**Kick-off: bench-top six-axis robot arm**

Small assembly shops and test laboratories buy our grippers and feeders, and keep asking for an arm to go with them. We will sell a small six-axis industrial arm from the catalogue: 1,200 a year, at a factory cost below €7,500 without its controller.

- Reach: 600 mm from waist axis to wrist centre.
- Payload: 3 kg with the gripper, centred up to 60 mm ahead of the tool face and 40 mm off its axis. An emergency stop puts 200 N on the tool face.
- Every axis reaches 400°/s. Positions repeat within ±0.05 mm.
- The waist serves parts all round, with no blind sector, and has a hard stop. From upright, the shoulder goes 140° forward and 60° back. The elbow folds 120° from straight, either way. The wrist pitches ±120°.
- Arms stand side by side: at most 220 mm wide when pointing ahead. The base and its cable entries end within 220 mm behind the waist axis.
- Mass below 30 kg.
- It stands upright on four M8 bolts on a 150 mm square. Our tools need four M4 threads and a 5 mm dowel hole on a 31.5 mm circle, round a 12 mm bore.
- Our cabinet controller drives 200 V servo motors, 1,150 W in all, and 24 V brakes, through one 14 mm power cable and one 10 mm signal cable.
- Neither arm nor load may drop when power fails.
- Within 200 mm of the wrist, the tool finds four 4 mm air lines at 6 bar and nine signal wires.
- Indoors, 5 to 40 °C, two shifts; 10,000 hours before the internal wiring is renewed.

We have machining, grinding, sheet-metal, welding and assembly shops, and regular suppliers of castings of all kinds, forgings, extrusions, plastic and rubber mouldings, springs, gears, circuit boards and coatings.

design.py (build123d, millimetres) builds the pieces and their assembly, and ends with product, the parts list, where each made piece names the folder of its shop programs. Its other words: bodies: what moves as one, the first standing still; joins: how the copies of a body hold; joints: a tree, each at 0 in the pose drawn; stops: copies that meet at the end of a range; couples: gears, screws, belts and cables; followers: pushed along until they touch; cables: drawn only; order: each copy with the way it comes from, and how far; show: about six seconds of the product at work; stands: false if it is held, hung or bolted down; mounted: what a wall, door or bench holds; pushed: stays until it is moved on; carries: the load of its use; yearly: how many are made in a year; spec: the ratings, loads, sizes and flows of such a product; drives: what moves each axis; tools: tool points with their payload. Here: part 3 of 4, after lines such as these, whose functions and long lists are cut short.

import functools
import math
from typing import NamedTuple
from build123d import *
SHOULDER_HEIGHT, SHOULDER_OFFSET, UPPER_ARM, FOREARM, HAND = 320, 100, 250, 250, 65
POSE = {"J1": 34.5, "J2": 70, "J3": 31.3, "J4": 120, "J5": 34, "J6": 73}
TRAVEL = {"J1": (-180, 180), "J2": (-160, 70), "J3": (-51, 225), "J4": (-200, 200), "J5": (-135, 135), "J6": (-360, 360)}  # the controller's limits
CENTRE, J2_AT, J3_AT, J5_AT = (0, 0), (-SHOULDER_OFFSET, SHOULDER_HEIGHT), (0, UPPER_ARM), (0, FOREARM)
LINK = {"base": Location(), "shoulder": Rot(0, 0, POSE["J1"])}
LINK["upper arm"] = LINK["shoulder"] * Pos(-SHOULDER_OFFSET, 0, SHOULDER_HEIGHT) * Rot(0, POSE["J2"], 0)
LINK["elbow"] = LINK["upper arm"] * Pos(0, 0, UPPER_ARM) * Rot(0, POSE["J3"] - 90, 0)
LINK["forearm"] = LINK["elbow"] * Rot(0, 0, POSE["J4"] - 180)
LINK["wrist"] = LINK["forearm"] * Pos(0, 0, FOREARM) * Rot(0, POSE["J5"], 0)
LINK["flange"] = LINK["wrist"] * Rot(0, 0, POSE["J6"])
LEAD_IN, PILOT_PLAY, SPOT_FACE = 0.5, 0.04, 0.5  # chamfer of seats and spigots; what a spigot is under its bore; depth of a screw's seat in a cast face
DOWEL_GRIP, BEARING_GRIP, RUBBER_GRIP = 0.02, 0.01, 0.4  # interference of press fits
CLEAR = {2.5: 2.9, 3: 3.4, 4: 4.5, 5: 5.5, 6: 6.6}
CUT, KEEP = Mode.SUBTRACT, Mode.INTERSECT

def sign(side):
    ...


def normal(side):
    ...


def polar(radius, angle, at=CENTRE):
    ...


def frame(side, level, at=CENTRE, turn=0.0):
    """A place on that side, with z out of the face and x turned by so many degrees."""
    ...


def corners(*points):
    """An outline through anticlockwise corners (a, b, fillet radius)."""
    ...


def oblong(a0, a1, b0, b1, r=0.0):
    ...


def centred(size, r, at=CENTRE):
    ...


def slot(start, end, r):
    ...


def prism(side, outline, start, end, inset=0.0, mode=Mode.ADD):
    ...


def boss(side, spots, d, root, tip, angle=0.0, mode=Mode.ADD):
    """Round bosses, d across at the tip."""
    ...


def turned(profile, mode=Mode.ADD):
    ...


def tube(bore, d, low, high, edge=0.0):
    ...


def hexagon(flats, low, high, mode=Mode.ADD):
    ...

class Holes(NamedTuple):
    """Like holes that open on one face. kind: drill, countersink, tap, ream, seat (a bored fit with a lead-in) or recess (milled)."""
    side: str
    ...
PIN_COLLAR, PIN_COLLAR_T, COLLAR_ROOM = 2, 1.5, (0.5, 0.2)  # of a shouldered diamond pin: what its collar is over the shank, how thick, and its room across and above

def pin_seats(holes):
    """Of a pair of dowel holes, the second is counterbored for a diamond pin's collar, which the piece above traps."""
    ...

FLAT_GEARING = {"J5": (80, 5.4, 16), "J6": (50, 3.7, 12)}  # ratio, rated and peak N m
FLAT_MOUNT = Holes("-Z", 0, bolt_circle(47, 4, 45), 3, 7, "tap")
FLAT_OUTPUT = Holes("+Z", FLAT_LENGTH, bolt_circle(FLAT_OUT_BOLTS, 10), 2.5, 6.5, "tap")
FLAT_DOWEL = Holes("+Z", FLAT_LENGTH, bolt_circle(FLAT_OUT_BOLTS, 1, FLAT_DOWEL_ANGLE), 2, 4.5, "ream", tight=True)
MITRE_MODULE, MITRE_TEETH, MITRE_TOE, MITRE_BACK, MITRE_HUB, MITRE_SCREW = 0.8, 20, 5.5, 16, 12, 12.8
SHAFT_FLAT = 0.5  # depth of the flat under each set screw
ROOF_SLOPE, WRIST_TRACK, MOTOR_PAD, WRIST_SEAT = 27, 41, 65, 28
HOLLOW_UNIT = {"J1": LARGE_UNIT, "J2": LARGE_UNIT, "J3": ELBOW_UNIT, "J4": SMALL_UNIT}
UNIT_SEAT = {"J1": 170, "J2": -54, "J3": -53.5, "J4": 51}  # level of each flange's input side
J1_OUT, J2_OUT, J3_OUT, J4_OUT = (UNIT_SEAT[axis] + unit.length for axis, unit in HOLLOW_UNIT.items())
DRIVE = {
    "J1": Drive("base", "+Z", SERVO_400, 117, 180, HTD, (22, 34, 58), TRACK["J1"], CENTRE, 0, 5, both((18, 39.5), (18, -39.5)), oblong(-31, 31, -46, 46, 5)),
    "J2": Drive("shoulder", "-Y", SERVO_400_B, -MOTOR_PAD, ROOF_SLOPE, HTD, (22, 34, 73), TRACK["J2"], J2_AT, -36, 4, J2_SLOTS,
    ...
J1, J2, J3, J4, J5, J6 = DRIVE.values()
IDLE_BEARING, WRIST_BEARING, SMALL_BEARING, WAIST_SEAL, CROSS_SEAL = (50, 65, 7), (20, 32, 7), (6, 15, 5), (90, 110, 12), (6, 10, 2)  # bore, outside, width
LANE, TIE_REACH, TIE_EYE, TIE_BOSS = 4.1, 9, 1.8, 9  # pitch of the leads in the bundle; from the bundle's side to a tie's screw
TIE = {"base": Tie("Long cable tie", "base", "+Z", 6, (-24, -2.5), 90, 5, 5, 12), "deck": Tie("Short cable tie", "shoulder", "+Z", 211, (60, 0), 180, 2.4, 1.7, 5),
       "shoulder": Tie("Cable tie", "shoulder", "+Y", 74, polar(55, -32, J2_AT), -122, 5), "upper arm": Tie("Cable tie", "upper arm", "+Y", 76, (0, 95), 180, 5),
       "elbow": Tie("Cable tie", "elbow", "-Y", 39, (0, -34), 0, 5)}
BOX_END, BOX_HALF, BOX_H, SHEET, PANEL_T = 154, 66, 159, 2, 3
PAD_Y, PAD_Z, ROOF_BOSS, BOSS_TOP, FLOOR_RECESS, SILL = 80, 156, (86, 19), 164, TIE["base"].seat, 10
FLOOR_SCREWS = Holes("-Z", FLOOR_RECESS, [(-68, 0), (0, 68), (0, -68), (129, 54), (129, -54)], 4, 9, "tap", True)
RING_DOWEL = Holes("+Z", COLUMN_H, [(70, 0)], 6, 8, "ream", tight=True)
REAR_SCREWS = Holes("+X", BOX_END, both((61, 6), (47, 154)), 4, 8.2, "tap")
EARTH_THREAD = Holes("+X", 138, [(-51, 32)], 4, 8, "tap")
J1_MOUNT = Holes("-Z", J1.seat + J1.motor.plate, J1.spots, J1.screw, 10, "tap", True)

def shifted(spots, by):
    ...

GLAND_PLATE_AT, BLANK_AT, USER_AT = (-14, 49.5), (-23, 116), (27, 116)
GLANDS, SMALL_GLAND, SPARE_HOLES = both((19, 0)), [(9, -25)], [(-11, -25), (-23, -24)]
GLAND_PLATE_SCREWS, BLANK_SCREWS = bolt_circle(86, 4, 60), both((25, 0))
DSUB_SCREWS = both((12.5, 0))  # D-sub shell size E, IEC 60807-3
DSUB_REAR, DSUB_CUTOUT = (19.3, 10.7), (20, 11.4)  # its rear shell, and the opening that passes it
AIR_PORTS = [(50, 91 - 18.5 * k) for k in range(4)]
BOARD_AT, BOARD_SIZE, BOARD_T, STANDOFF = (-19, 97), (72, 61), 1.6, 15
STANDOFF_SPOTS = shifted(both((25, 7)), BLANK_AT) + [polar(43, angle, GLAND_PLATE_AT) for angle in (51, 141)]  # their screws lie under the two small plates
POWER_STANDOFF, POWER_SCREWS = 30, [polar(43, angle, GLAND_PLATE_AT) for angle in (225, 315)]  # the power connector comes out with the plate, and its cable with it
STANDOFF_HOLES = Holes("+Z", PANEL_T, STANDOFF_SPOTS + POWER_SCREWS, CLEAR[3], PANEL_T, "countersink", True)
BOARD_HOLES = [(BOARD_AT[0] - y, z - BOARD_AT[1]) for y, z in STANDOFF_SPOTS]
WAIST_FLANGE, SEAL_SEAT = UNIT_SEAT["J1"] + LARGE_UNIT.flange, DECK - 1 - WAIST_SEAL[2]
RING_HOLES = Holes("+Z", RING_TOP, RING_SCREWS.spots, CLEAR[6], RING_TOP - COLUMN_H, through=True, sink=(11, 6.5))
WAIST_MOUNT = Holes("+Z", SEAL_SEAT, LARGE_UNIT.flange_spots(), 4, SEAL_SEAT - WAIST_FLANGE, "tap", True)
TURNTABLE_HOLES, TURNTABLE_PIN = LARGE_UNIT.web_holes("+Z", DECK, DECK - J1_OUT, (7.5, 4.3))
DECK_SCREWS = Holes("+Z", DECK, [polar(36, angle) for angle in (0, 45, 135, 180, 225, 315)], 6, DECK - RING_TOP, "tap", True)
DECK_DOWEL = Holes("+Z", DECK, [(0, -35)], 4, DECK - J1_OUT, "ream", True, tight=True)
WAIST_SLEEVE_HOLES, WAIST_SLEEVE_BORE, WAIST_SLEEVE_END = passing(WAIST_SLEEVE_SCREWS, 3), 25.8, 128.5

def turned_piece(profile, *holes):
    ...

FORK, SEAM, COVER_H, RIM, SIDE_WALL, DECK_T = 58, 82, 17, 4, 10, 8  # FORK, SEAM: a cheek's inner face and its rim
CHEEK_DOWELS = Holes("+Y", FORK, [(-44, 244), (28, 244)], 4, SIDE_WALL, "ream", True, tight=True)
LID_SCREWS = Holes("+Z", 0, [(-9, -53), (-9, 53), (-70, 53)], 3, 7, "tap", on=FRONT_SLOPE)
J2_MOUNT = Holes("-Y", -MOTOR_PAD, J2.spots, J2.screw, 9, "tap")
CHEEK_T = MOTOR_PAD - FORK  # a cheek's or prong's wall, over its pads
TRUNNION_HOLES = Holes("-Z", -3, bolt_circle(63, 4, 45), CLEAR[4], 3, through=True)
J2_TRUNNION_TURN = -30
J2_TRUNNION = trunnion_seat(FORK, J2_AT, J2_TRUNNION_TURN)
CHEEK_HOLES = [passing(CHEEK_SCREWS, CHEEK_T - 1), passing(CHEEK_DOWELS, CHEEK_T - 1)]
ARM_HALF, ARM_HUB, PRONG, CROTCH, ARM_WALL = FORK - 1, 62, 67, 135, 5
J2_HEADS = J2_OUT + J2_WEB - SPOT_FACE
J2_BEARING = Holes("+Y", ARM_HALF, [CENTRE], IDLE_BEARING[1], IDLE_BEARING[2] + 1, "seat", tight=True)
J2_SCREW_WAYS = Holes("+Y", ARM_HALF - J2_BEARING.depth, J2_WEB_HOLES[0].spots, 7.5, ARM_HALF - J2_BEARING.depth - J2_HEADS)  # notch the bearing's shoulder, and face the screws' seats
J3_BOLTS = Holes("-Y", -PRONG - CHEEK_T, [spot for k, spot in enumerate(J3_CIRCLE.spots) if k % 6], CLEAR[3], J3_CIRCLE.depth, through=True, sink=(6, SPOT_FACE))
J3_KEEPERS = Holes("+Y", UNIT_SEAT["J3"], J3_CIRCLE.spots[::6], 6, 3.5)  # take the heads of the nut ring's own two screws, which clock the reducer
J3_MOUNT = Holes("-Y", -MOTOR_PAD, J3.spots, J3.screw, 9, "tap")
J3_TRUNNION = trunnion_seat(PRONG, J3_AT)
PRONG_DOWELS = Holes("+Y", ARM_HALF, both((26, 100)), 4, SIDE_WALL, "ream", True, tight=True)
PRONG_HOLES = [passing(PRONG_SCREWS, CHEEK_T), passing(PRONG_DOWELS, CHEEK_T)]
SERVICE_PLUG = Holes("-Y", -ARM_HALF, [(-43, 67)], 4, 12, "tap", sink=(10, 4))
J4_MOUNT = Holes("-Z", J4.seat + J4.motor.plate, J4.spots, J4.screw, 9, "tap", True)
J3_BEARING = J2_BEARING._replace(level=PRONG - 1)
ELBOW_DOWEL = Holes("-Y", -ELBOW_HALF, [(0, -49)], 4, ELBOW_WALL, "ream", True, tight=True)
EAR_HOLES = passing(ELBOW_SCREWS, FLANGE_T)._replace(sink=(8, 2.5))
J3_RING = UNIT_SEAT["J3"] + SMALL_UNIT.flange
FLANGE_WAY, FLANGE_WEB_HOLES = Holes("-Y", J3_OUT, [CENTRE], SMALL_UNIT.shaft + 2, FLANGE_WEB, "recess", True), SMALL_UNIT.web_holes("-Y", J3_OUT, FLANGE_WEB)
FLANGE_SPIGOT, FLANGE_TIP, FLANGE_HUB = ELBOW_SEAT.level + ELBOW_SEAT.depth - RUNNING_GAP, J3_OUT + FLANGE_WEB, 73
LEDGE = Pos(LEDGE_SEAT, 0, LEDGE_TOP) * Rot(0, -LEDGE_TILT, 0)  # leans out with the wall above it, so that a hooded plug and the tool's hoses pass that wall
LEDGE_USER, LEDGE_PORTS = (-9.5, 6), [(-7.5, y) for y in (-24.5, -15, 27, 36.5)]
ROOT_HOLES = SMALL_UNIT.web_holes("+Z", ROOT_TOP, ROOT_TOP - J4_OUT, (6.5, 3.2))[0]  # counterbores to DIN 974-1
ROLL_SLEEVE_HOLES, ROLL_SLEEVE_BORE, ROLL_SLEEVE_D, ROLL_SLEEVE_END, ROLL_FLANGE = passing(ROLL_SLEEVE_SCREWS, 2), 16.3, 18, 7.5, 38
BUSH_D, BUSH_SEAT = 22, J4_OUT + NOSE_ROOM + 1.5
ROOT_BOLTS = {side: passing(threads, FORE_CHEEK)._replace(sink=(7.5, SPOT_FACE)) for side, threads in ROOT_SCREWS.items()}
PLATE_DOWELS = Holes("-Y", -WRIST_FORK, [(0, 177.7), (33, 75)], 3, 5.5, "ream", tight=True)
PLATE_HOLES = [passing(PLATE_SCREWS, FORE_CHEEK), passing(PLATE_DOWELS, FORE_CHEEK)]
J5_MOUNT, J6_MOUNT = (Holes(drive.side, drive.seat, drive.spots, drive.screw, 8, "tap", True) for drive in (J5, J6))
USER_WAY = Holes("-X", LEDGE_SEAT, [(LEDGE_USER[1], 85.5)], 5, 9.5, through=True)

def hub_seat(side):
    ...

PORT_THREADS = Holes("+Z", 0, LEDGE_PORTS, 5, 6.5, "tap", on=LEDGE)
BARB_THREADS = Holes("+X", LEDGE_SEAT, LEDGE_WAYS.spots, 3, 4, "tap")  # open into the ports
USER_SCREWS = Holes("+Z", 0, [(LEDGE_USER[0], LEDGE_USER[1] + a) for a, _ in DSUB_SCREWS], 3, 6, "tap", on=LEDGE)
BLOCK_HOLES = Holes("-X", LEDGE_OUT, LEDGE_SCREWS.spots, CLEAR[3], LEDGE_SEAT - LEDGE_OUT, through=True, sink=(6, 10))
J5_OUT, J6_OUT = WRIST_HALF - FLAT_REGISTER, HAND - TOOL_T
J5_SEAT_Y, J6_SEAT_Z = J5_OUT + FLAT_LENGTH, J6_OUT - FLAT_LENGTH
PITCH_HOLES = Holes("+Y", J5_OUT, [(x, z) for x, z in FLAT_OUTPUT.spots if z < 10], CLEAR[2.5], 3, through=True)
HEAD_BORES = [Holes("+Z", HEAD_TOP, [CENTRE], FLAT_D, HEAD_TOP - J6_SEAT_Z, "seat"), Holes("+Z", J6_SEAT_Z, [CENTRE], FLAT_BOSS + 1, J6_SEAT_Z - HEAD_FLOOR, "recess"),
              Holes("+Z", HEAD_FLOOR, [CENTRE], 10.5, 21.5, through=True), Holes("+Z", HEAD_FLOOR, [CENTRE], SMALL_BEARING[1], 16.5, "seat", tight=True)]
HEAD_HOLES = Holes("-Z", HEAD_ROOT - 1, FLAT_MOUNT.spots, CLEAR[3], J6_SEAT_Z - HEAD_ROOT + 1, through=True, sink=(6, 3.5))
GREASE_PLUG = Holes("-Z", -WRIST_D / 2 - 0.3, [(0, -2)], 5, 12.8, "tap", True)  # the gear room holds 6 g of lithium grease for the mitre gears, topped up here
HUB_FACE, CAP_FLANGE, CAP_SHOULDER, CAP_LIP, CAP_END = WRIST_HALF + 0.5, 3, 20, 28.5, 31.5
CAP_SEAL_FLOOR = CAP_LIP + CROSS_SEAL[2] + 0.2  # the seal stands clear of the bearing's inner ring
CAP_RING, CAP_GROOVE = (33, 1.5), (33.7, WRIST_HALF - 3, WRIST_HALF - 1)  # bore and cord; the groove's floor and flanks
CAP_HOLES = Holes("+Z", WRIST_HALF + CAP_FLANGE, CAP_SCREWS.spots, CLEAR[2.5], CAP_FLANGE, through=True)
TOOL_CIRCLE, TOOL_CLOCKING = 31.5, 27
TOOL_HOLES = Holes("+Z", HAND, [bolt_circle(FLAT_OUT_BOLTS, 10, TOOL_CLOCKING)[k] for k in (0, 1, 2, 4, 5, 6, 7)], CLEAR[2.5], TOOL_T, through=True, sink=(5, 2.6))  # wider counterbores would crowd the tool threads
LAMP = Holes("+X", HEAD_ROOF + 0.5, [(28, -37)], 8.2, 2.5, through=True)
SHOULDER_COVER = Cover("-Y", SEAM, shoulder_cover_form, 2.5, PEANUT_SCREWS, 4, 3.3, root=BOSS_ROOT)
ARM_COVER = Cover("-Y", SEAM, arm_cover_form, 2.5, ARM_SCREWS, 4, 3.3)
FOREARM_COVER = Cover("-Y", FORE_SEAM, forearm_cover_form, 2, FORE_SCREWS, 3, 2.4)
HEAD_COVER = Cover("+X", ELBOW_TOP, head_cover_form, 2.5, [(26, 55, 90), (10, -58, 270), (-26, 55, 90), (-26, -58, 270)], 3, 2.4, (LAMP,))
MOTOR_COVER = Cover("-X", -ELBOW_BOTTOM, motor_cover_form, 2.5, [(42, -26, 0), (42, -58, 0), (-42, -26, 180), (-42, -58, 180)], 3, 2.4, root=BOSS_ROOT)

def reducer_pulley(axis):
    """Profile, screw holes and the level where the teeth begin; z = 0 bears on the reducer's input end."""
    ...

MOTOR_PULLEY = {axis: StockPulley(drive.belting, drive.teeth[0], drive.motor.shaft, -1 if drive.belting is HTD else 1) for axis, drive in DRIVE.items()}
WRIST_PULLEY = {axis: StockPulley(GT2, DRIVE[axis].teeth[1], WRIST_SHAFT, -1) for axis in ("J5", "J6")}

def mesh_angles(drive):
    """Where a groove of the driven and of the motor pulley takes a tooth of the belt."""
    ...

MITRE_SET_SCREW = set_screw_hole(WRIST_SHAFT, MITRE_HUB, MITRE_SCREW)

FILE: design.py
def raceway(bearing, play=0.0):
    """Where the rings part."""
    bore, outside, width = bearing
    land, crown = (bore + share * (outside - bore) + play for share in (0.315, 0.7))
    low, high = (width / 2 + way * (width / 4 + play / 2) for way in (-1, 1))
    return [(land, 0), *[(land, low), (crown, low), (crown, high), (land, high)] * (bearing == IDLE_BEARING), (land, width)]


def make_inner_ring(bearing):
    bore, _, width = bearing
    return turned_piece([(bore, 0, 0.15), *raceway(bearing), (bore, width, 0.15)])


def make_outer_ring(bearing):
    _, outside, width = bearing
    return turned_piece([(outside, 0, 0.3), (outside, width, 0.3), *raceway(bearing, 0.2)[::-1]])


def make_waist_seal():
    bore, outside, width = WAIST_SEAL
    return turned_piece([(outside - 4, 0), (outside, 0, LEAD_IN), (outside, width), (bore + 2, width), (bore + 2, 7), (bore, 5.5), (bore, 4.5), (bore + 2, 3), (bore + 6, 3), (bore + 6, width - 2), (outside - 4, width - 2)])


def make_cross_seal():
    bore, outside, width = CROSS_SEAL
    return turned_piece([(outside - 1.2, 0), (outside, 0), (outside, width, 0.2), (bore + 1, width), (bore, 0.7), (bore, 0.3), (bore + 0.8, 0.3), (bore + 1.8, width - 0.6), (outside - 1.2, width - 0.6)])


def make_cap_o_ring():
    with BuildPart() as ring:
        Torus(sum(CAP_RING) / 2, CAP_RING[1] / 2)
    return ring.part


# ---------------------------------------------------------------- fittings and fasteners
GLAND_LENGTH, GLAND_THREAD, UNION_DEPTH, BARB_LENGTH, LAMP_DEPTH = 40, 9, 14, 8, 14
DSUB_FLANGE, DSUB_BODY, DSUB_DEPTH, DSUB_PINS = 0.8, 4.5, 10.2, [(1.385 * k, 1.42 * (-1) ** k) for k in range(-4, 5)]  # DSUB_DEPTH: to the solder cups' ends
POWER_AT, POWER_SIZE, ENCODER_SOCKET, SIGNAL_SOCKET = (GLAND_PLATE_AT[0], 37), (53, 44, 16), (14, 4.6, 8), (9, 33, 14)
ENCODER_SOCKETS = dict(zip(DRIVE, [(a, b) for a in (25, 6) for b in (-13, -2, 9)]))
SIGNAL_AT, CELL_AT = (-16, 0), (BOARD_AT[0] - BLANK_AT[0], BLANK_AT[1] - BOARD_AT[1])
CELL_D, CELL_LENGTH, CELL_HEIGHT, HOLDER_SIZE, HOLDER_PINS = 14.5, 25.2, 8.75, (34.5, 16.1, 15.2), 30.5  # 1/2 AA, IEC 60086 size 14250
CELL_BARB, RIBBON, RIBBON_WIDTH = 0.4, 0.3, 8
RIBBON_LOOP = slot((0, CELL_HEIGHT), (0, CELL_HEIGHT + 1), CELL_D / 2)
WASHER, LOCK_WASHER, RING_T, RING_LENGTH = {3: (3.2, 7, 0.5), 4: (4.3, 9, 0.8), 5: (5.3, 10, 1)}, (4.3, 8, 0.5), 0.8, 18.3
POST_H, POST_THREAD = 4.8, 5
# Leads are robot torsion cable for +-450 degrees on 0.5 m, with spiral screens and fine-stranded cores in ETFE
POWER_TRUNK, SIGNAL_TRUNK = 14, 10  # 8 x 0.75 and 24 x 0.25 mm2; eight pairs
HEAVY_D, POWER_D, SIGNAL_D = 6.5, 4, 3  # 6 x 0.75 mm2 for 400 W; 6 x 0.25 mm2 for 50 to 150 W; encoder and user leads
EARTH_D, WIRE_D, HOSE_D = 3.5, 1.5, 4
BUSH_H, BUSH_CIRCLE = 4, 11.6
# The nine lines that cross J4: their place in the bundle, and their diameter
ROLL_LINES = {(0, 0): POWER_D, (0, 1): SIGNAL_D, (-1, 1): SIGNAL_D, (1, 1): POWER_D, (0, -1): SIGNAL_D, (1, 0): HOSE_D, (1, -1): HOSE_D, (-1, -1): HOSE_D, (-1, 0): HOSE_D}


def in_bush(place, turn=0.0):
    """Where a line lies once the bundle is gathered round."""
    return polar(BUSH_CIRCLE / 2 * any(place), math.degrees(math.atan2(place[1], place[0])) - 90 + turn)


def make_gland(d, cable, length):
    flats = 1.2 * d
    with BuildPart() as gland:
        turned([(0, -GLAND_THREAD), (d, -GLAND_THREAD, LEAD_IN), (d, 0.35 * length), (flats - 0.4, 0.35 * length), (flats - 0.4, length), (0, length)])
        fillet(gland.edges().sort_by(Axis.Z)[-1], 0.24 * d)
        hexagon(flats, 0, 0.18 * length)
        hexagon(flats, 0.38 * length, 0.76 * length)
        boss("Z", [CENTRE], 1.12 * flats, -GLAND_THREAD, length, mode=KEEP)
        turned([(0, length), (0.64 * d, length), (0.64 * d, 0.9 * length), (cable, 0.9 * length), (cable, 0.5 * length), (0.7 * d, 0.5 * length), (0.7 * d, -GLAND_THREAD), (0, -GLAND_THREAD)], CUT)
    return gland.part


def make_thin_nut(d, flats, thickness):
    with BuildPart() as nut:
        hexagon(flats, 0, thickness)
        Hole(d / 2)
    return nut.part


def make_bulkhead_union():
    with BuildPart() as union:
        turned([(3, -UNION_DEPTH), (12, -UNION_DEPTH, 1), (12, 8, LEAD_IN), (7, 8), (7, 13), (9.5, 13), (9.5, 15, LEAD_IN), (4, 15), (4, 2), (3, 2)])
        hexagon(14, 0, 4)
        Hole(1.5)
    return union.part


def make_air_fitting():
    with BuildPart() as fitting:
        turned([(0, -4), (5, -4, LEAD_IN), (5, 0), (7.8, 0), (7.8, 11), (6, 11), (6, 12), (8, 12), (8, 13.5), (4, 13.5), (4, 4), (0, 4)])
        hexagon(8, 0, 4)
        hexagon(2.5, -4, 4, CUT)
    return fitting.part


def make_hose_barb():
    with BuildPart() as barb:
        turned([(0, -3), (3, -3, 0.3), (3, 2.5), (2.5, 2.5), (2.5, 5.5), (3.2, 5.5), (2.4, BARB_LENGTH), (0, BARB_LENGTH)])
        hexagon(5, 0, 2.5)
        Hole(0.8)
    return barb.part

def make_user_socket():
    with BuildPart() as socket:
        prism("Z", oblong(-15.4, 15.4, -6.25, 6.25, 1), 0, DSUB_FLANGE)
        prism("Z", corners((-7.2, -4, 2), (7.2, -4, 2), (8.6, 4, 2), (-8.6, 4, 2)), DSUB_FLANGE, 7.5)
        prism("Z", centred(DSUB_REAR, 3.2), 0, -DSUB_BODY)
        boss("Z", DSUB_PINS, 1.6, -DSUB_BODY, -DSUB_DEPTH)
        boss("Z", DSUB_PINS, 1.1, 2.5 - DSUB_DEPTH, -DSUB_DEPTH, mode=CUT)
        boss("Z", DSUB_SCREWS, 3.2, 0, DSUB_FLANGE, mode=CUT)
        boss("Z", DSUB_PINS, 1.1, 7.5, 3, mode=CUT)
    return socket.part


def make_lamp():
    with BuildPart() as lamp:
        turned([(0, -LAMP_DEPTH), (8, -LAMP_DEPTH), (8, 0), (13, 0), (13, 10), (0, 10)])
        fillet(lamp.edges().sort_by(Axis.Z)[-1], 5)
    return lamp.part


def connector(size):
    """A socket with its keyed plug in it."""
    long, wide, high = size
    prism("Z", oblong(-long / 2, long / 2, -wide / 2, wide / 2), 0, 0.7 * high)
    prism("Z", corners((-long / 2, -wide / 2, wide / 3), (long / 2, -wide / 2, 0), (long / 2, wide / 2, 0), (-long / 2, wide / 2, 0)), 0.7 * high, high, 0.5)


def make_board_socket(size):
    with BuildPart() as socket:
        connector(size)
    return socket.part


def make_power_connector():
    ears = [(POWER_AT[0] - y, z - POWER_AT[1]) for y, z in POWER_SCREWS]
    with BuildPart() as block:
        connector(POWER_SIZE)
        prism("Z", slot(*ears, 4), 0, 3)
        boss("Z", ears, CLEAR[3], 0, 3, mode=CUT)
    return block.part


def make_backup_cell():
    half = CELL_LENGTH / 2
    return turned_piece([(0, -half), (CELL_D, -half, 0.5), (CELL_D, half - 1.2, 0.5), (4.4, half - 1.2), (4.4, half), (0, half)])


def make_cell_holder():
    long, wide, high = HOLDER_SIZE
    mouth = [(CELL_D / 2 - CELL_BARB, CELL_HEIGHT, 0), (CELL_D / 2 - CELL_BARB, high - 3, 0), (CELL_D / 2 + 0.2, high, 0)]  # the walls close past the cell's middle
    with BuildPart() as holder:
        prism("Z", oblong(-long / 2, long / 2, -wide / 2, wide / 2, 1), 0, high)
        boss("X", [(0, CELL_HEIGHT)], CELL_D, -CELL_LENGTH / 2, CELL_LENGTH / 2, mode=CUT)
        prism("X", corners(*mouth, *[(-y, z, r) for y, z, r in mouth[::-1]]), -CELL_LENGTH / 2, CELL_LENGTH / 2, mode=CUT)
        prism("Y", oblong(-6, 6, 5, 2 * high, 2), -wide, wide, mode=CUT)  # finger notches
        prism("X", RIBBON_LOOP, -5, 5, -RIBBON, CUT)
    return holder.part


def make_cell_ribbon():
    """Glued to one wall of the holder, it runs under the cell and is folded over it; a pull on its end lifts the cell out."""
    top = CELL_HEIGHT + CELL_D / 2
    with BuildPart() as ribbon:
        prism("X", RIBBON_LOOP, -RIBBON_WIDTH / 2, RIBBON_WIDTH / 2, -RIBBON)
        prism("X", RIBBON_LOOP, -RIBBON_WIDTH, RIBBON_WIDTH, mode=CUT)
        prism("X", oblong(-CELL_D, -5, 5, top + 2), -RIBBON_WIDTH, RIBBON_WIDTH, mode=CUT)
    return ribbon.part


def make_cable_tie(spec):
    half, high, strap, wide = spec.lanes * LANE / 2, spec.rows * LANE / 2, 1.2, 3.6
    bundle = oblong(-half, half, spec.rise - high, spec.rise + high, 2)
    with BuildPart() as tie:
        prism("Y", bundle, -wide / 2, wide / 2, -strap)
        prism("Z", oblong(half, half + 4.6, -4, 4, 1), 0, 6.4)
        prism("Z", slot((half + 4, 0), (half + TIE_REACH, 0), 3.6), 0, TIE_EYE)
        prism("Y", bundle, -5, 5, mode=CUT)
        boss("Z", [(half + TIE_REACH, 0)], CLEAR[3], 0, TIE_EYE, mode=CUT)
    return tie.part


def make_harness_bush():
    """Grips each line in a hole of its own, so that no twist or pull reaches the forearm's plugs and barbs."""
    with BuildPart() as bush:
        turned(tube(0, BUSH_D + RUBBER_GRIP, 0, BUSH_H, LEAD_IN))
        for place, d in ROLL_LINES.items():
            boss("Z", [in_bush(place)], d - RUBBER_GRIP / 2, 0, BUSH_H, mode=CUT)
    return bush.part


def make_earth_terminal():
    with BuildPart() as terminal:
        boss("Z", [CENTRE], 8.5, 0, RING_T)
        prism("Z", oblong(0, 8.5, -1.7, 1.7), 0, RING_T)
        boss("X", [(0, 2)], 4.9, 7.8, RING_LENGTH)
        boss("X", [(0, 2)], 4, 11.8, RING_LENGTH, mode=CUT)
        boss("Z", [CENTRE], 4.3, 0, RING_T, mode=CUT)
    return terminal.part


def make_jack_post():
    with BuildPart() as post:
        hexagon(4.75, 0, POST_H)
        turned([(0, -POST_THREAD), (3, -POST_THREAD, 0.3), (3, 0), (0, 0)])
        boss("Z", [CENTRE], 3, POST_H, 1.3, mode=CUT)
    return post.part


def make_washer(bore, outside, thickness):
    return turned_piece(tube(bore, outside, 0, thickness))


def make_cable_sleeve():
    return turned_piece([(3.4, -6), (USER_WAY.d + RUBBER_GRIP, -6, LEAD_IN), (USER_WAY.d + RUBBER_GRIP, 0), (7, 0), (7, 1.5, LEAD_IN), (3.4, 1.5)])


def make_standoff(length):
    with BuildPart() as standoff:
        hexagon(5.5, 0, length)
        Hole(1.5)
    return standoff.part


def make_dowel(d, length):
    return turned_piece(tube(0, d, 0, length, d / 10))


DIAMOND_SHANK, DIAMOND_PLAY = {8: 4.5, 10: 5, 12: 7}, 0.02  # of each length of pin, the round part that is pressed in; what the head is under its hole


def make_diamond_pin(d, length, shouldered=False):
    """Its head bears on two lands at +-y, and is relieved along x."""
    shank, head, lead = DIAMOND_SHANK[length], d - DIAMOND_PLAY, d / 10
    with BuildPart() as pin:
        turned([(0, shank), (head, shank), (head, length, lead), (0, length)])
        prism("Z", corners((0.4 * d, 0, 0), (0, 0.65 * d, 0), (-0.4 * d, 0, 0), (0, -0.65 * d, 0)), shank, length, mode=KEEP)
        turned([(0, 0), (d, 0, lead), (d, shank), (0, shank)])
        if shouldered:
            turned(tube(0, d + PIN_COLLAR, shank - COLLAR_ROOM[1] - PIN_COLLAR_T, shank - COLLAR_ROOM[1]))
    return pin.part


CAP_HEAD, BUTTON_HEAD, KEY = {2.5: 4.5, 3: 5.5, 4: 7, 5: 8.5, 6: 10}, {3: 5.7, 4: 7.6}, {2.5: 2, 3: 2.5, 4: 3, 5: 4, 6: 5}


def make_cap_screw(d, length):
    with BuildPart() as screw:
        turned([(0, -length), (d, -length, 0.12 * d), (d, 0), (CAP_HEAD[d], 0), (CAP_HEAD[d], d, 0.08 * d), (0, d)])
        hexagon(KEY[d], 0.45 * d, d, CUT)
    return screw.part


def make_button_screw(d, length):
    r, high = BUTTON_HEAD[d] / 2, 0.55 * d
    with BuildPart() as screw:
        with BuildSketch(Plane.XZ):
            with BuildLine():
                Polyline((0.4 * d, high), (0, high), (0, -length), (0.38 * d, -length), (d / 2, 0.12 * d - length), (d / 2, 0), (r, 0), (r, 0.15 * high))
                RadiusArc((r, 0.15 * high), (0.4 * d, high), -d)
            make_face()
        revolve(axis=Axis.Z)
        hexagon(KEY[d] - 0.5, 0.4 * high, high, CUT)
    return screw.part


def make_countersunk_screw(d, length):
    with BuildPart() as screw:
        turned([(0, -length), (d, -length, 0.12 * d), (d, -0.6 * d), (2 * d, -0.1 * d), (2 * d, 0), (0, 0)])
        hexagon(KEY[d] - 0.5, -0.4 * d, 0, CUT)
    return screw.part


def make_set_screw(d, length):
    with BuildPart() as screw:
        turned([(0, -length), (d, -length, 0.12 * d), (d, 0), (0, 0)])
        hexagon(d / 2, -0.4 * d, 0, CUT)
    return screw.part


# ---------------------------------------------------------------- places, in the order of assembly
PLACES, BODIES, JOINS, PIECES, AXES, COUPLES = {}, {link: [] for link in LINK}, [], {}, {}, []
BASE, SHOULDER, ARM, ELBOW, FORE, WRIST, FLANGE = LINK.values()
UP, DOWN, LEFT, RIGHT = (0, 0, 1), (0, 0, -1), (0, -1, 0), (0, 1, 0)


def toward(place, way):
    return list((place * Pos(*way)).position - place.position)


def copy_of(piece, body, place):
    PLACES.setdefault(piece, []).append(place)
    BODIES.setdefault(body, []).append(latest(piece))
    return latest(piece)


def latest(piece):
    return f"{piece}-{len(PLACES[piece])}"


def fit(piece, body, places, way=UP, travel=150, pressed=None, join="press"):
    """A step that brings copies of a piece from that way of their own."""
    places = places if isinstance(places, list) else [places]
    names = [copy_of(piece, body, place) for place in places]
    JOINS.extend([name, pressed, join] for name in names if pressed)
    return {"put": names, "from": toward(places[0], way), "travel": travel}


def fit_unit(way, *parts):
    return {"put": [copy_of(*part) for part in parts], "from": toward(parts[0][2], way), "travel": 200}


def aside(name, place, way, first, *steps):
    """A group that is built on the bench and then brought from that way."""
    return [{"group": name, "steps": [{"put": first["put"]}, *steps]}, {"put": ["@" + name], "from": toward(place, way), "travel": 220}]


def screws(kind, d, length, body, on, holes, above=0.0):
    """Headed screws are of class 10.9; those of the drives and joints, and all set screws, go in with threadlocker."""
    piece = f"{kind} screw M{d}x{length}"
    PIECES[piece] = {"bought": f"{dict(Cap='ISO4762', Button='ISO7380', Countersunk='ISO10642', Set='ISO4026')[kind]} M{d}x{length}"} | ({"finish": "zinc steel"} if kind != "Set" else {})
    return fit(piece, body, [on * place for place in holes.places(above)])


def set_screw(body, on, hole, length=3):
    return screws("Set", hole.d, length, body, on, hole, length - hole.depth + SHAFT_FLAT * (hole.side != "+X"))


def tie_steps(name, length=8):
    tie, link = TIE[name], TIE[name].link
    piece = bought(tie.piece, f"cable tie 3.6 x {max(100, 25 * (tie.lanes + tie.rows - 2))}, screw eye M3, nylon, 180 N", "pa66", "white plastic", 0.8)
    return [{"put": [copy_of(piece, link, LINK[link] * frame(tie.side, tie.seat, tie.at, tie.turn))], "in_place": "tied"}, screws("Button", 3, length, link, LINK[link], tie.thread, TIE_EYE)]


def dowels(length, body, on, holes, deep, pressed):
    piece = f"Dowel {holes.d}x{length}"
    PIECES[piece] = {"bought": f"ISO2338 {holes.d}x{length}"}
    return fit(piece, body, [on * place for place in holes.places(-deep)], pressed=pressed)


def diamond_pin(length, body, on, holes, pressed, datum=CENTRE, form="straight"):
    """Clocks a piece about its register or dowel at datum. The reliefs point there, and take up the scatter of that distance."""
    a, b = holes.spots[-1]
    piece = bought(f"Diamond pin {holes.d}x{length}", f"diamond locating pin {holes.d} x {length}, {form} press-fit shank, hardened and ground", "hardened steel", "ground steel",
                   round(0.0055 * holes.d ** 2 * length, 1))
    turn = math.degrees(math.atan2(b - datum[1], a - datum[0]))
    return fit(piece, body, on * frame(holes.side, holes.level - sign(holes.side) * DIAMOND_SHANK[length], (a, b), turn), pressed=pressed)


def pin_pair(length, body, on, holes, pressed):
    """A dowel in the first hole, and a shouldered diamond pin in the second."""
    first, second = pin_seats(holes)
    return [dowels(length, body, on, first, DIAMOND_SHANK[length], pressed), diamond_pin(length, body, on, second, pressed, first.spots[0], "shouldered")]


def bearing(name, place, way, inner, outer):
    """inner, outer: the body of each ring and, unless it floats, the copy that it is joined to, and how."""
    step = fit_unit(way, (f"{name} inner ring", inner[0], place), (f"{name} outer ring", outer[0], place))
    JOINS.extend([ring, *seat[1:]] for ring, seat in zip(step["put"], (inner, outer)) if seat[1:])
    return step


def by_path(step, on, *moves):
    return {"put": step["put"], "path": [toward(on, move) for move in moves]}


def bought(piece, name, material, finish, grams, *threads, **more):
    PIECES[piece] = {"bought": name, "material": material, "finish": finish, "grams": grams, **({"threads": list(threads)} if threads else {}), **more}
    return piece


def stock_pulley_steps(spec, body, place):
    form, threads = spec.belting, [hole.threads()[0] for hole in spec.set_screws]
    name = f"flanged toothed pulley for {form.name} belt {form.width} wide, {spec.teeth} teeth, bore {spec.bore}, two set screws"
    piece = bought(f"Pulley {spec.teeth}T bore {spec.bore}", name, "aluminium 6061", "aluminium", round(0.003 * (form.outside(spec.teeth) ** 2 - spec.bore ** 2) * form.face), *threads)
    return [fit(piece, body, place), *[set_screw(body, place, hole, 5) for hole in spec.set_screws]]


def motor_place(drive):
    return frame(drive.side, drive.seat, drive.at, drive.turn)


def motor_pulley_steps(axis):
    drive = DRIVE[axis]
    return stock_pulley_steps(MOTOR_PULLEY[axis], f"{axis} rotor", LINK[drive.link] * frame(drive.side, drive.track, drive.at, mesh_angles(drive)[1]))


def motor_steps(axis, mount, length, way):
    """Motor, plate and pulley go in as one; the plate's screws are tightened once the belt is taut.
    Both pulleys of a wrist belt are flanged, so its motor's pulley goes on later, lying in the belt."""
    drive, rotor = DRIVE[axis], f"{axis} rotor"
    motor, link, on = drive.motor, drive.link, LINK[drive.link]
    case, shaft = on * motor_place(drive), on * frame(drive.side, drive.seat, drive.at, mesh_angles(drive)[1])
    plate = on * (frame("-Y", drive.seat + motor.plate, drive.at) if drive.side == "+Y" else frame(drive.side, drive.seat, drive.at))
    name = f"AC servo motor {motor.watts} W 200 V, {motor.torque} N m, 6000 rpm, 17 bit absolute encoder" + (f", 24 V spring brake {max(motor.torque, 0.29)} N m" if motor.brake else "")
    brake = 0.28 if motor.brake else 0
    parts = [("stator", "aluminium, iron and copper", "black paint", 0.72 - brake, link, case), ("rotor", "steel", "bright steel", 0.22, rotor, shaft),
             ("encoder", "plastic", "#8a1f1f plastic", 0.06, link, case), ("brake", "steel", "blackened steel", brake, link, case)]
    AXES[rotor], washer = (link, shaft), f"Washer M{drive.screw}"
    PIECES[washer] = {"bought": f"ISO7089 M{drive.screw}"}
    return [*aside(f"{axis} motor", on, way, fit(f"{axis} motor plate", link, plate),
                   fit_unit(DOWN, *[(bought(f"{motor.name} {part}", name, material, finish, round(share * motor.grams)), body, place) for part, material, finish, share, body, place in parts if share]),
                   screws("Cap", motor.screw, motor.flange + motor.plate, link, case, Holes("-Z", -motor.flange, motor.bolts, motor.screw, 0)),
                   *([] if axis in WRIST_PULLEY else motor_pulley_steps(axis))),
            fit(washer, link, [on * place for place in mount.places(motor.plate)], travel=130), screws("Cap", drive.screw, length, link, on, mount, motor.plate + WASHER[drive.screw][2])]


def belt_step(axis, driven):
    drive, form = DRIVE[axis], DRIVE[axis].belting
    length = form.pitch * drive.teeth[2]
    piece = bought(f"{axis} belt", f"timing belt {form.name}, {form.width} wide, endless, {length} long, {drive.teeth[2]} teeth", "rubber", "black rubber", round(length * form.width * form.pitch * 8e-4), flexible=True)
    belt = copy_of(piece, drive.link, LINK[drive.link] * frame(drive.side.replace("+Y", "-Y"), drive.track, drive.axis, drive.heading))
    wheels = [next(name for name in BODIES[body] if "pulley" in name.lower()) for body in (f"{axis} rotor", driven)]
    COUPLES.append({"follows": f"{axis} rotor", "drive": driven, "between": wheels, "belt": belt})
    return {"put": [belt], "in_place": "wound"}  # an endless belt, slipped over the pulleys with the motor slid in


def unit_place(axis):
    drive = DRIVE[axis]
    return LINK[drive.link] * frame("+" + drive.side[1], UNIT_SEAT[axis], drive.axis)


def reducer_steps(axis, output, pulley):
    """A hollow unit takes its pulley and its output's pin on the bench."""
    unit, drive, body = HOLLOW_UNIT[axis], DRIVE[axis], f"{axis} input"
    side, seat, piece = "+" + drive.side[1], UNIT_SEAT[axis], f"Reducer {unit.size}-{unit.ratio}"
    name = f"strain wave reducer, high-torque hollow unit {unit.size}, {unit.ratio} to 1, {unit.rated} N m, bore {unit.bore}; {unit.sealing} on the input, momentary torque {unit.momentary}, crossed roller bearing for a moment of {unit.moment}"
    shaft, face = LINK[drive.link] * frame(side, seat, drive.axis, mesh_angles(drive)[0]), LINK[output] * frame(side, seat)
    step = fit_unit(UP, (bought(f"{piece} flexspline housing", name, "alloy steel", "grey steel", unit.grams[0]), drive.link, unit_place(axis)),
                    (bought(f"{piece} wave generator", name, "alloy steel", "bright steel", unit.grams[1], *unit.input.threads()), body, shaft),
                    (bought(f"{piece} output", name, "bearing steel", "bright steel", unit.grams[2], *unit.output.threads()), output, face))
    AXES[body], wheel = (drive.link, shaft), shaft * frame("-Z", -unit.in_end)
    COUPLES.append({"follows": body, "drive": axis, "ratio": unit.ratio + 1, "between": step["put"][1:], "unit": True})
    return [step, fit(pulley, body, wheel), screws("Button", 3, 8, body, wheel, reducer_pulley(axis)[1]), diamond_pin(8, output, face, unit.dowel, step["put"][2])]


def reducer_screws(axis, length):
    unit = HOLLOW_UNIT[axis]
    return screws("Cap", unit.screw, length, DRIVE[axis].link, unit_place(axis), on_panel("+Z", unit.flange, unit.flange_spots()))


def flat_reducer_steps(axis, link, case, turn, output, output_place):
    ratio, rated, _ = FLAT_GEARING[axis]
    name = f"strain wave reducer, flat cup unit 14 with crossed roller bearing and input shaft, {ratio} to 1, {rated} N m"
    step = fit_unit(DOWN if axis == "J5" else UP, (bought(f"{axis} circular spline", name, "alloy steel", "grey steel", 170, *FLAT_MOUNT.threads()), link, case),
                    (bought(f"{axis} wave generator", name, "alloy steel", "bright steel", 40), f"{axis} input", case * Rot(0, 0, turn)),
                    (bought(f"{axis} flexspline output", name, "bearing steel", "bright steel", 70, *FLAT_OUTPUT.threads()), output, output_place))
    AXES[f"{axis} input"] = link, case * Rot(180 * (axis == "J5"), 0, 0)
    COUPLES.append({"follows": f"{axis} input", "drive": axis, "ratio": -ratio, "between": step["put"][1:], "unit": True})
    return [step, dowels(6, output, output_place, FLAT_DOWEL, 3.8, step["put"][2])]


def cover_steps(piece, link, spec, side, length, turn=0):
    return [fit(piece, link, LINK[link] * Rot(0, 0, turn), tuple(normal(spec.side if turn else side))),
            screws("Button", spec.size, length, link, LINK[link], spec._replace(side=side).threads, spec.seat)]


def on_panel(side, level, spots):
    return Holes(side, level, spots, 0, 0)


PITCH_TURN, CROSS_TURN = mesh_angles(J5)[0], mesh_angles(J6)[0] + POSE["J5"]
PINION_TURN = 180 / MITRE_TEETH - CROSS_TURN
PITCH_UNIT, ROLL_UNIT, CAP, CROSS = FORE * frame("-Y", J5_SEAT_Y, J5_AT), WRIST * Pos(0, 0, J6_SEAT_Z), WRIST * frame("-Y", 0), WRIST * frame("-Y", 0, turn=CROSS_TURN)
PINION, IDLE, PITCH_WHEEL, CROSS_WHEEL = WRIST * Rot(0, 0, PINION_TURN), FORE * frame("-Y", 0, J5_AT), FORE * frame("+Y", WRIST_TRACK, J5_AT, PITCH_TURN), CROSS * Pos(0, 0, WRIST_TRACK)
PANEL = BOX_END + PANEL_T
SIGNAL_GLAND, POWER_GLAND, EARTH_GLAND = shifted(GLANDS + SMALL_GLAND, GLAND_PLATE_AT)
BOARD, HOLDER, EARTH = frame("-X", BOX_END - STANDOFF - BOARD_T, BOARD_AT, 180), frame("+X", BOX_END - STANDOFF, BLANK_AT), EARTH_THREAD.places()[0] * Rot(0, 0, 90)
AXES["cross shaft"] = "wrist", CROSS

ORDER = [
    {"put": [copy_of("Base", "base", BASE)]},
    # J1
    *aside("waist", BASE, UP, *reducer_steps("J1", "shoulder", "Waist pulley"), fit("Waist ring", "base", BASE), screws("Cap", 4, 16, "base", BASE, on_panel("-Z", UNIT_SEAT["J1"], WAIST_MOUNT.spots)),
           fit("Waist seal", "base", Pos(0, 0, SEAL_SEAT), pressed="Waist ring-1"),
           *aside("turntable", SHOULDER, UP, fit("Turntable", "shoulder", SHOULDER), dowels(12, "shoulder", SHOULDER, DECK_DOWEL, 7, "Turntable-1")),
           screws("Cap", 4, 10, "shoulder", SHOULDER, TURNTABLE_HOLES, -TURNTABLE_HOLES.sink[1]),
           fit("Waist sleeve", "shoulder", SHOULDER), screws("Button", 3, 8, "shoulder", SHOULDER, WAIST_SLEEVE_HOLES)),
    dowels(20, "base", BASE, RING_DOWEL, 7, "Base-1"), screws("Cap", 6, 20, "base", BASE, RING_HOLES, -RING_HOLES.sink[1]),
    *motor_steps("J1", J1_MOUNT, 14, DOWN), belt_step("J1", "J1 input"),
    fit("Stop dog", "stop dog", SHOULDER), fit("Shoulder", "shoulder", SHOULDER), screws("Cap", 6, 16, "shoulder", SHOULDER, DECK_SCREWS, DECK_T - SPOT_FACE),
    # J2
    *motor_steps("J2", J2_MOUNT, 12, LEFT), *tie_steps("deck"), fit("Shoulder lid", "shoulder", SHOULDER, RIGHT), screws("Button", 3, 8, "shoulder", SHOULDER, LID_SCREWS, SHEET),
    *aside("J2 reducer", SHOULDER, RIGHT, *reducer_steps("J2", "upper arm", "Waist pulley")), reducer_screws("J2", 16), belt_step("J2", "J2 input"),
    fit("Upper arm", "upper arm", ARM, RIGHT, 200), screws("Cap", 4, 12, "upper arm", ARM, on_panel("+Y", J2_HEADS, J2_SCREW_WAYS.spots)),
    screws("Cap", 4, 6, "upper arm", ARM, SERVICE_PLUG, -SERVICE_PLUG.sink[1]),
    bearing("Idle bearing", ARM * J2_BEARING.places(-J2_BEARING.depth)[0], UP, ("shoulder",), ("upper arm", "Upper arm-1", "press")),
    *pin_pair(12, "shoulder", SHOULDER, CHEEK_DOWELS, "Shoulder-1"), fit("Shoulder cheek", "shoulder", SHOULDER, RIGHT), screws("Cap", 5, 16, "shoulder", SHOULDER, CHEEK_HOLES[0]),
    fit("Trunnion", "shoulder", SHOULDER * frame("-Y", FORK + CHEEK_T, J2_AT, J2_TRUNNION_TURN), DOWN), screws("Button", 4, 10, "shoulder", SHOULDER, J2_TRUNNION[1], TRUNNION_HOLES.depth),
    # J3 and J4
    *aside("elbow", ELBOW, RIGHT, fit("Elbow", "elbow", ELBOW), *tie_steps("elbow"),
           *aside("J4 reducer", ELBOW, UP, *reducer_steps("J4", "forearm", "Elbow pulley")), reducer_screws("J4", 12),
           *motor_steps("J4", J4_MOUNT, 12, (-1, 0, 0)), belt_step("J4", "J4 input"), *cover_steps("Elbow motor cover", "elbow", MOTOR_COVER, "-X", 8),
           dowels(12, "elbow", ELBOW, ELBOW_DOWEL, 6.5, "Elbow-1"),
           *aside("J3 reducer", ELBOW, LEFT, *reducer_steps("J3", "elbow", "Elbow pulley"), fit("Nut ring", "upper arm", ARM * frame("+Y", J3_RING, J3_AT)),
                  screws("Cap", 3, 10, "upper arm", ARM, on_panel("-Y", UNIT_SEAT["J3"], J3_KEEPERS.spots)),
                  fit("Elbow flange", "elbow", ELBOW, RIGHT), screws("Cap", 3, 8, "elbow", ELBOW, on_panel("+Y", FLANGE_TIP, FLANGE_WEB_HOLES[0].spots))),
           screws("Cap", 4, 10, "elbow", ELBOW, EAR_HOLES, -EAR_HOLES.sink[1])),
    screws("Cap", 3, 30, "upper arm", ARM, J3_BOLTS, -SPOT_FACE), *motor_steps("J3", J3_MOUNT, 12, LEFT), belt_step("J3", "J3 input"),
    bearing("Idle bearing", ELBOW * J3_BEARING.places(-J3_BEARING.depth)[0], UP, ("upper arm",), ("elbow", "Elbow-1", "press")),
    *pin_pair(12, "upper arm", ARM, PRONG_DOWELS, "Upper arm-1"), fit("Arm prong", "upper arm", ARM, RIGHT), screws("Cap", 5, 16, "upper arm", ARM, PRONG_HOLES[0]),
    fit("Trunnion", "upper arm", ARM * frame("-Y", PRONG + CHEEK_T, J3_AT), DOWN), screws("Button", 4, 10, "upper arm", ARM, J3_TRUNNION[1], TRUNNION_HOLES.depth),
    # Forearm
    fit("Forearm root", "forearm", FORE), screws("Cap", 3, 10, "forearm", FORE, ROOT_HOLES, -ROOT_HOLES.sink[1]),
    *aside("roll sleeve", FORE, UP, fit("Roll sleeve", "forearm", FORE), fit("Harness bush", "forearm", FORE * Pos(0, 0, BUSH_SEAT), pressed="Roll sleeve-1")),
    screws("Button", 3, 6, "forearm", FORE, ROLL_SLEEVE_HOLES), fit("Forearm", "forearm", FORE), screws("Cap", 4, 10, "forearm", FORE, ROOT_BOLTS["+Y"], -SPOT_FACE),
    *motor_steps("J6", J6_MOUNT, 10, LEFT), *motor_steps("J5", J5_MOUNT, 10, RIGHT),
    # J5 and J6
    *aside("wrist", FORE, LEFT, fit("Wrist housing", "wrist", WRIST),
           bearing("Small bearing", WRIST * HEAD_BORES[3].places(-HEAD_BORES[3].depth)[0], UP, ("J6 input", "J6 wave generator-1", "press"), ("wrist", "Wrist housing-1", "press")),
           *flat_reducer_steps("J6", "wrist", ROLL_UNIT, PINION_TURN, "flange", FLANGE * frame("+Z", J6_SEAT_Z, turn=TOOL_CLOCKING)),
           screws("Cap", 3, 8, "wrist", WRIST, HEAD_HOLES, -HEAD_HOLES.sink[1]),
           *flat_reducer_steps("J5", "forearm", PITCH_UNIT, PITCH_TURN, "wrist", WRIST * frame("-Y", J5_SEAT_Y)),
           screws("Cap", 2.5, 8, "wrist", WRIST, on_panel("-Y", J5_OUT - PITCH_HOLES.depth, PITCH_HOLES.spots)),
           by_path(fit("Mitre gear", "J6 input", PINION), WRIST, (0, 0, -11), (0, -60, 0)),
           by_path(set_screw("J6 input", PINION, MITRE_SET_SCREW), WRIST, (*polar(4.5, PINION_TURN), 0), (0, -60, 0)),
           fit("Tool flange", "flange", FLANGE), screws("Cap", 2.5, 6, "flange", FLANGE, TOOL_HOLES, -TOOL_HOLES.sink[1]),
           *aside("cross shaft", CAP, UP, fit("Cross shaft", "cross shaft", CROSS),
                  *[bearing("Small bearing", CAP * Pos(0, 0, z), way, ("cross shaft", "Cross shaft-1", "press"), ("wrist", "Wrist cap-1", "glue")) for z, way in ((CAP_LIP - SMALL_BEARING[2], UP), (MITRE_BACK, DOWN))],
                  fit("Mitre gear", "cross shaft", CROSS, DOWN), set_screw("cross shaft", CROSS, MITRE_SET_SCREW),
                  *aside("cap", CAP, UP, fit("Wrist cap", "wrist", CAP), fit("Cross shaft seal", "wrist", CAP * Pos(0, 0, CAP_SEAL_FLOOR - CROSS_SEAL[2]), DOWN, pressed="Wrist cap-1"),
                         fit("Cap O-ring", "wrist", CAP * Pos(0, 0, sum(CAP_GROOVE[1:]) / 2), DOWN))),
           screws("Cap", 2.5, 8, "wrist", CAP, CAP_HOLES), screws("Set", GREASE_PLUG.d, 6, "wrist", WRIST, GREASE_PLUG, -0.5),
           bearing("Wrist bearing", CAP * Pos(0, 0, CAP_SHOULDER), UP, ("wrist", "Wrist cap-1", "press"), ("forearm",)),
           *stock_pulley_steps(WRIST_PULLEY["J5"], "J5 input", PITCH_WHEEL), *stock_pulley_steps(WRIST_PULLEY["J6"], "cross shaft", CROSS_WHEEL),
           fit("Idle hub", "forearm", IDLE), fit("Pitch hub", "forearm", FORE * frame("+Y", 0, J5_AT))),
    screws("Button", 3, 12, "forearm", FORE, hub_seat("+Y")[1]), *pin_pair(10, "forearm", FORE, PLATE_DOWELS, "Forearm-1"), fit("Forearm plate", "forearm", FORE, LEFT),
    screws("Cap", 4, 12, "forearm", FORE, PLATE_HOLES[0]), screws("Cap", 4, 10, "forearm", FORE, ROOT_BOLTS["-Y"], -SPOT_FACE),
    screws("Button", 3, 12, "forearm", FORE, hub_seat("-Y")[1]),
    *motor_pulley_steps("J5"), belt_step("J5", "J5 input"), *motor_pulley_steps("J6"), belt_step("J6", "cross shaft"),
    fit("Cable sleeve", "forearm", FORE * USER_WAY.places()[0], pressed="Forearm-1"),

    *aside("tool ports", FORE, (-1, 0, 0), fit("Port block", "forearm", FORE), fit("Air fitting", "forearm", [FORE * place for place in PORT_THREADS.places()]),
           fit("Hose barb", "forearm", [FORE * place for place in BARB_THREADS.places()]),
           fit("User socket", "forearm", FORE * LEDGE * frame("+Z", 0, LEDGE_USER, 90)),
           fit("Jack post", "forearm", [FORE * place for place in USER_SCREWS.places(DSUB_FLANGE)])),
    screws("Cap", 3, 10, "forearm", FORE, BLOCK_HOLES, -BLOCK_HOLES.sink[1]),
    # Electrics of the base
    *aside("floor", BASE, DOWN, fit("Bottom plate", "base", Pos(0, 0, FLOOR_RECESS - PANEL_T)), *tie_steps("base", 5)),
    screws("Button", 4, 10, "base", BASE, FLOOR_SCREWS, PANEL_T),
    fit("Lock washer", "base", EARTH), fit("Earth terminal", "base", EARTH * Pos(0, 0, LOCK_WASHER[2])), screws("Cap", 4, 8, "base", BASE, EARTH_THREAD, LOCK_WASHER[2] + RING_T),
    *aside("rear panel", BASE, (1, 0, 0), fit("Connector plate", "base", frame("+X", BOX_END)),
           fit("Standoff", "base", on_panel("-X", BOX_END, STANDOFF_SPOTS).places()), fit("Long standoff", "base", on_panel("-X", BOX_END, POWER_SCREWS).places()),
           screws("Countersunk", 3, 8, "base", frame("+X", BOX_END), STANDOFF_HOLES, -0.1),
           *aside("board", BOARD, UP, fit("Encoder board", "base", BOARD * Pos(0, 0, -BOARD_T)),
                  *[fit(piece, "base", places, pressed="Encoder board-1", join="solder")
                    for piece, places in (("Encoder socket", [BOARD * Pos(*spot) for spot in ENCODER_SOCKETS.values()]), ("Signal socket", BOARD * Pos(*SIGNAL_AT)), ("Cell holder", HOLDER))]),
           screws("Button", 3, 6, "base", BOARD, on_panel("+Z", 0, BOARD_HOLES)),
           fit("Cell ribbon", "base", HOLDER, pressed="Cell holder-1", join="glue"),
           fit("Backup cell", "base", HOLDER * Pos(0, 0, CELL_HEIGHT) * Rot(0, 90, 0), (-1, 0, 0), pressed="Cell holder-1", join="snap"),
           fit("Gland plate", "base", frame("+X", PANEL, GLAND_PLATE_AT)), fit("Blanking plate", "base", frame("+X", PANEL, BLANK_AT)),
           screws("Cap", 3, 5, "base", BASE, on_panel("+X", PANEL + SHEET, shifted(GLAND_PLATE_SCREWS, GLAND_PLATE_AT) + shifted(BLANK_SCREWS, BLANK_AT))),
           *[fit(part, "base", on_panel(side, level, spots).places())
             for piece, nut, inside, wall, spots in (("Signal gland", "Cable gland nut", PANEL, SHEET, [SIGNAL_GLAND]), ("Cable gland", "Cable gland nut", PANEL, SHEET, [POWER_GLAND]),
                                                     ("Earth gland", "Earth gland nut", PANEL, SHEET, [EARTH_GLAND]), ("Bulkhead union", "Bulkhead union nut", BOX_END, PANEL_T, AIR_PORTS))
             for part, side, level in ((piece, "+X", inside + wall), (nut, "-X", inside))],
           fit("Power connector", "base", frame("-X", BOX_END - POWER_STANDOFF, POWER_AT, 180)), screws("Button", 3, 8, "base", BASE, on_panel("-X", BOX_END - POWER_STANDOFF - 3, POWER_SCREWS)),
           fit("User socket", "base", frame("+X", PANEL, USER_AT)), fit("Jack post", "base", on_panel("+X", PANEL + DSUB_FLANGE, shifted(DSUB_SCREWS, USER_AT)).places())),
    screws("Cap", 4, 10, "base", BASE, REAR_SCREWS, PANEL_T),
    # Covers
    *tie_steps("shoulder"), *tie_steps("upper arm"),
    *cover_steps("Shoulder belt cover", "shoulder", SHOULDER_COVER, "-Y", 10), *cover_steps("Shoulder cable cover", "shoulder", SHOULDER_COVER, "+Y", 10),
    *cover_steps("Arm cover", "upper arm", ARM_COVER, "-Y", 10), *cover_steps("Arm cover", "upper arm", ARM_COVER, "+Y", 10, 180),
    *cover_steps("Forearm left cover", "forearm", FOREARM_COVER, "-Y", 8), *cover_steps("Forearm right cover", "forearm", FOREARM_COVER, "+Y", 8),
    *aside("head cover", ELBOW, (1, 0, 0), fit("Elbow head cover", "elbow", ELBOW), fit("Lamp", "elbow", ELBOW * LAMP.places()[0]),
           fit("Lamp nut", "elbow", ELBOW * frame("-X", LAMP.level - LAMP.depth, LAMP.spots[0]))),
    screws("Button", 3, 8, "elbow", ELBOW, HEAD_COVER.threads, HEAD_COVER.seat),
]


def copies(piece, shape):
    return [place * shape for place in PLACES[piece]]


# ---------------------------------------------------------------- harness
FLOOR_RUN, DECK_RUN, CHEEK_RUN, PRONG_RUN, ELBOW_RUN = (tie.run for tie in TIE.values())
# The bundle's corners on each link. It crosses J1 to J4 along their axes, untwisted at mid-travel; between its ties it lies loose and greased, with a slack loop at each of J2, J3 and J4.
# From tie to tie, J1 turns it +-180 degrees on 360 mm or more (the J2 leads on 280), J2 +-115 on 410, J3 +-138 on 250 and J4 +-200 on 370: 640 a metre at most, of the 900 allowed.
# Every lead that crosses a joint passes the tie or bush of the link that it ends on.
PANEL_LOOP = [(x, y, FLOOR_RUN + up) for x, y, up in ((20, -9, 0), (20, 40, 0), (20, 40, 85), (-42, 40, 85), (-42, 40, 0), (-42, 0, 0))]  # lets the rear panel come 150 off the base
HUB_LOOP = [(x, -13, z) for x, z in (CENTRE, (7, -29), (-16, -42), (-39, -23), (-38, 18), (0, 44), (0, 74))]
PRONG_LOOP = [(x, PRONG_RUN, z) for x, z in ((0, 74), (0, 114), (26, 140), (-26, 194), (0, 220), J3_AT)]
ELBOW_LOOP = [(0, ELBOW_RUN, -69), (43, 13, -42), (43, 15, 30), (43, -24, 30), (43, -18, -42), (0, 0, -69)]  # turns the lanes by a quarter
PITCH_LEVELS, ROLL_LEVELS = (48, 38, 28, 18, 8), (8, 23, 38, 53, 68)  # between these the lines take up the turn of J2 and of J4 from mid-travel
BUNDLE = {"base": [(52, PANEL_LOOP[0][1], FLOOR_RUN), *PANEL_LOOP, (0, 0, FLOOR_RUN), (0, 0, 48)],
          "shoulder": [(0, 0, J1_OUT), (0, 0, 215), (-8, CHEEK_RUN, 222), (-8, CHEEK_RUN, 262.5), (J2_AT[0], CHEEK_RUN, J2_AT[1]), (J2_AT[0], 66, J2_AT[1])],
          "upper arm": [(0, PITCH_LEVELS[-1], 0), *HUB_LOOP, *PRONG_LOOP, (0, 68.5, UPPER_ARM)],
          "elbow": [(0, 48, 0), (0, ELBOW_RUN, 0), *ELBOW_LOOP, (0, 0, -20)]}
BUNDLE_WIDE = {"base": (0, 0, -1), "shoulder": (1, 0, 0), "upper arm": (-HUB_LOOP[1][2], 0, HUB_LOOP[1][0]), "elbow": (-1, 0, 0)}


def lane(link, across, up):
    """The corners of one lead of the bundle."""
    spots = [Vector(*spot) for spot in BUNDLE[link]]
    ways = [(b - a).normalized() for a, b in zip(spots, spots[1:])]
    wide = Vector(BUNDLE_WIDE[link]).normalized()
    offset = (wide * across + ways[0].cross(wide) * up) * LANE
    out = [spots[0] + offset]
    for spot, come, go in zip(spots[1:], ways, ways[1:]):
        mitre = (come + go).normalized()
        out.append(spot + offset - come * (offset.dot(mitre) / come.dot(mitre)))
        offset -= mitre * 2 * offset.dot(mitre)
    return out + [spots[-1] + offset]


def laid(link, spots, d):
    """Stations along straight runs joined by bends of three diameters' radius."""
    spots = [Vector(*spot) for spot in spots]
    ways = [(b - a).normalized() for a, b in zip(spots, spots[1:])]
    stations, radius = [(spots[0], ways[0])], 3 * d
    for spot, come, go in zip(spots[1:], ways, ways[1:]):
        half = math.radians(come.get_angle(go)) / 2
        back = radius * math.tan(half)
        middle = [(spot + (go - come).normalized() * radius * (1 / math.cos(half) - 1), (come + go).normalized())] if half > 0.4 else []
        stations += [(spot - come * max(back, 3), come), *middle, (spot + go * max(back, 3), go)]
    return [[link, list((LINK[link] * Pos(spot)).position), toward(LINK[link], way)] for spot, way in stations + [(spots[-1], ways[-1])]]


def cable(d, finish, *runs):
    return {"d": d, "finish": finish, "through": [station for link, spots in runs for station in laid(link, spots, d)]}


def in_base(outlet, out, *rest, to):
    """From an outlet along -x to x = out, round the corners, and from the last x straight on to the given point."""
    *spots, last = rest
    return [outlet, (out, outlet.Y, outlet.Z), *spots, (last, to.Y, to.Z)]


def unwinding(axis, levels):
    """Each level, and how far the bundle still lags behind its link there."""
    return [(level, (POSE[axis] - sum(TRAVEL[axis]) / 2) * (k / (len(levels) - 1) - 1)) for k, level in enumerate(levels)]


def lead(d, finish, outlet, start, place, link, leaves, end):
    """A lead from the base, in its place in the bundle, that leaves it on that link after so many corners, or on the forearm at that level."""
    floor = lane("base", *place)
    runs = [("base", in_base(outlet, *start, to=floor[0]) + floor[1:])]
    for name in list(BUNDLE)[1:]:
        first, *rest = lane(name, *place)[:leaves if name == link else None]
        twist = [Vector(first.X, y, first.Z).rotate(Axis.Y, turn) for y, turn in unwinding("J2", PITCH_LEVELS)] if name == "upper arm" else [first]
        if name == link:
            return cable(d, finish, *runs, (name, twist + rest + end))
        runs.append((name, twist + rest))
    twist = [(*in_bush(place, turn), z) for z, turn in unwinding("J4", ROLL_LEVELS)]
    return cable(d, finish, *runs, (link, [*twist, (*in_bush(place), leaves), *end]))


def motor_lead(axis, plug, start, place=None, leaves=0, way=(), out=0):
    """The power and brake lead (plug 1) from the power connector, or the encoder lead (plug -1) from the board."""
    drive = DRIVE[axis]
    if plug > 0:
        d, finish, outlet = HEAVY_D if drive.motor.watts > 200 else POWER_D, "orange rubber", pole(*POWER_POLES[axis])
    else:
        d, finish, outlet = SIGNAL_D, "green rubber", (BOARD * Pos(*ENCODER_SOCKETS[axis], ENCODER_SOCKET[2])).position
    straight, socket = ((motor_place(drive) * Pos(drive.motor.plug(plug, far))).position for far in (out, 0))
    if place:
        return lead(d, finish, outlet, start, place, drive.link, leaves, [*way, straight, socket])
    return cable(d, finish, ("base", in_base(outlet, *start, to=socket) + [socket]))


def pole(y, z):
    return Vector(BOX_END - POWER_STANDOFF - POWER_SIZE[2], y, z)


def past_tie(link, place, z):
    """The point at that level where a lead leaves its lane, beyond the link's tie."""
    tie = TIE[link]
    return tie.at[0] - place[0] * LANE, tie.run - sign(tie.side) * place[1] * LANE, z


def in_deck_tie(way, d, *ends):
    """The run of a J2 lead along one side of its tie."""
    return [(TIE["deck"].at[0] + way * (TIE["deck"].lanes * LANE - d) / 2, y, DECK_RUN) for y in ends]


POWER_POLES = dict(zip(DRIVE, ((-34, 20), (0, 20), (-30, 24), (-21, 19), (-14, 19), (-9, 19))))
GLAND_SEAL = PANEL + SHEET + 0.85 * GLAND_LENGTH
SIGNAL_IN = (BOARD * Pos(SIGNAL_AT[0], SIGNAL_AT[1] - SIGNAL_SOCKET[1] / 2, 9)).position
EARTH_IN = [(EARTH * Pos(RING_LENGTH + out, 0, LOCK_WASHER[2] + 2)).position for out in (11, -3)]
EARTH_LOOP = [(115, -22, 8), (63, -30, 39), (66, -56, 60), (101, -55, 64)]
HOSES = (((132, (104, 29, 47), (88, 3, 14), 54), (1, 0), -22), ((132, (95, 9, 12), (70, 2, 12), 48), (1, -1), -23),
         ((136, (78, 31, 35), (59, 22, 29), 44), (-1, -1), -20), ((135, (105, 28, 27), (67, 4, 25), 42), (-1, 0), -20))
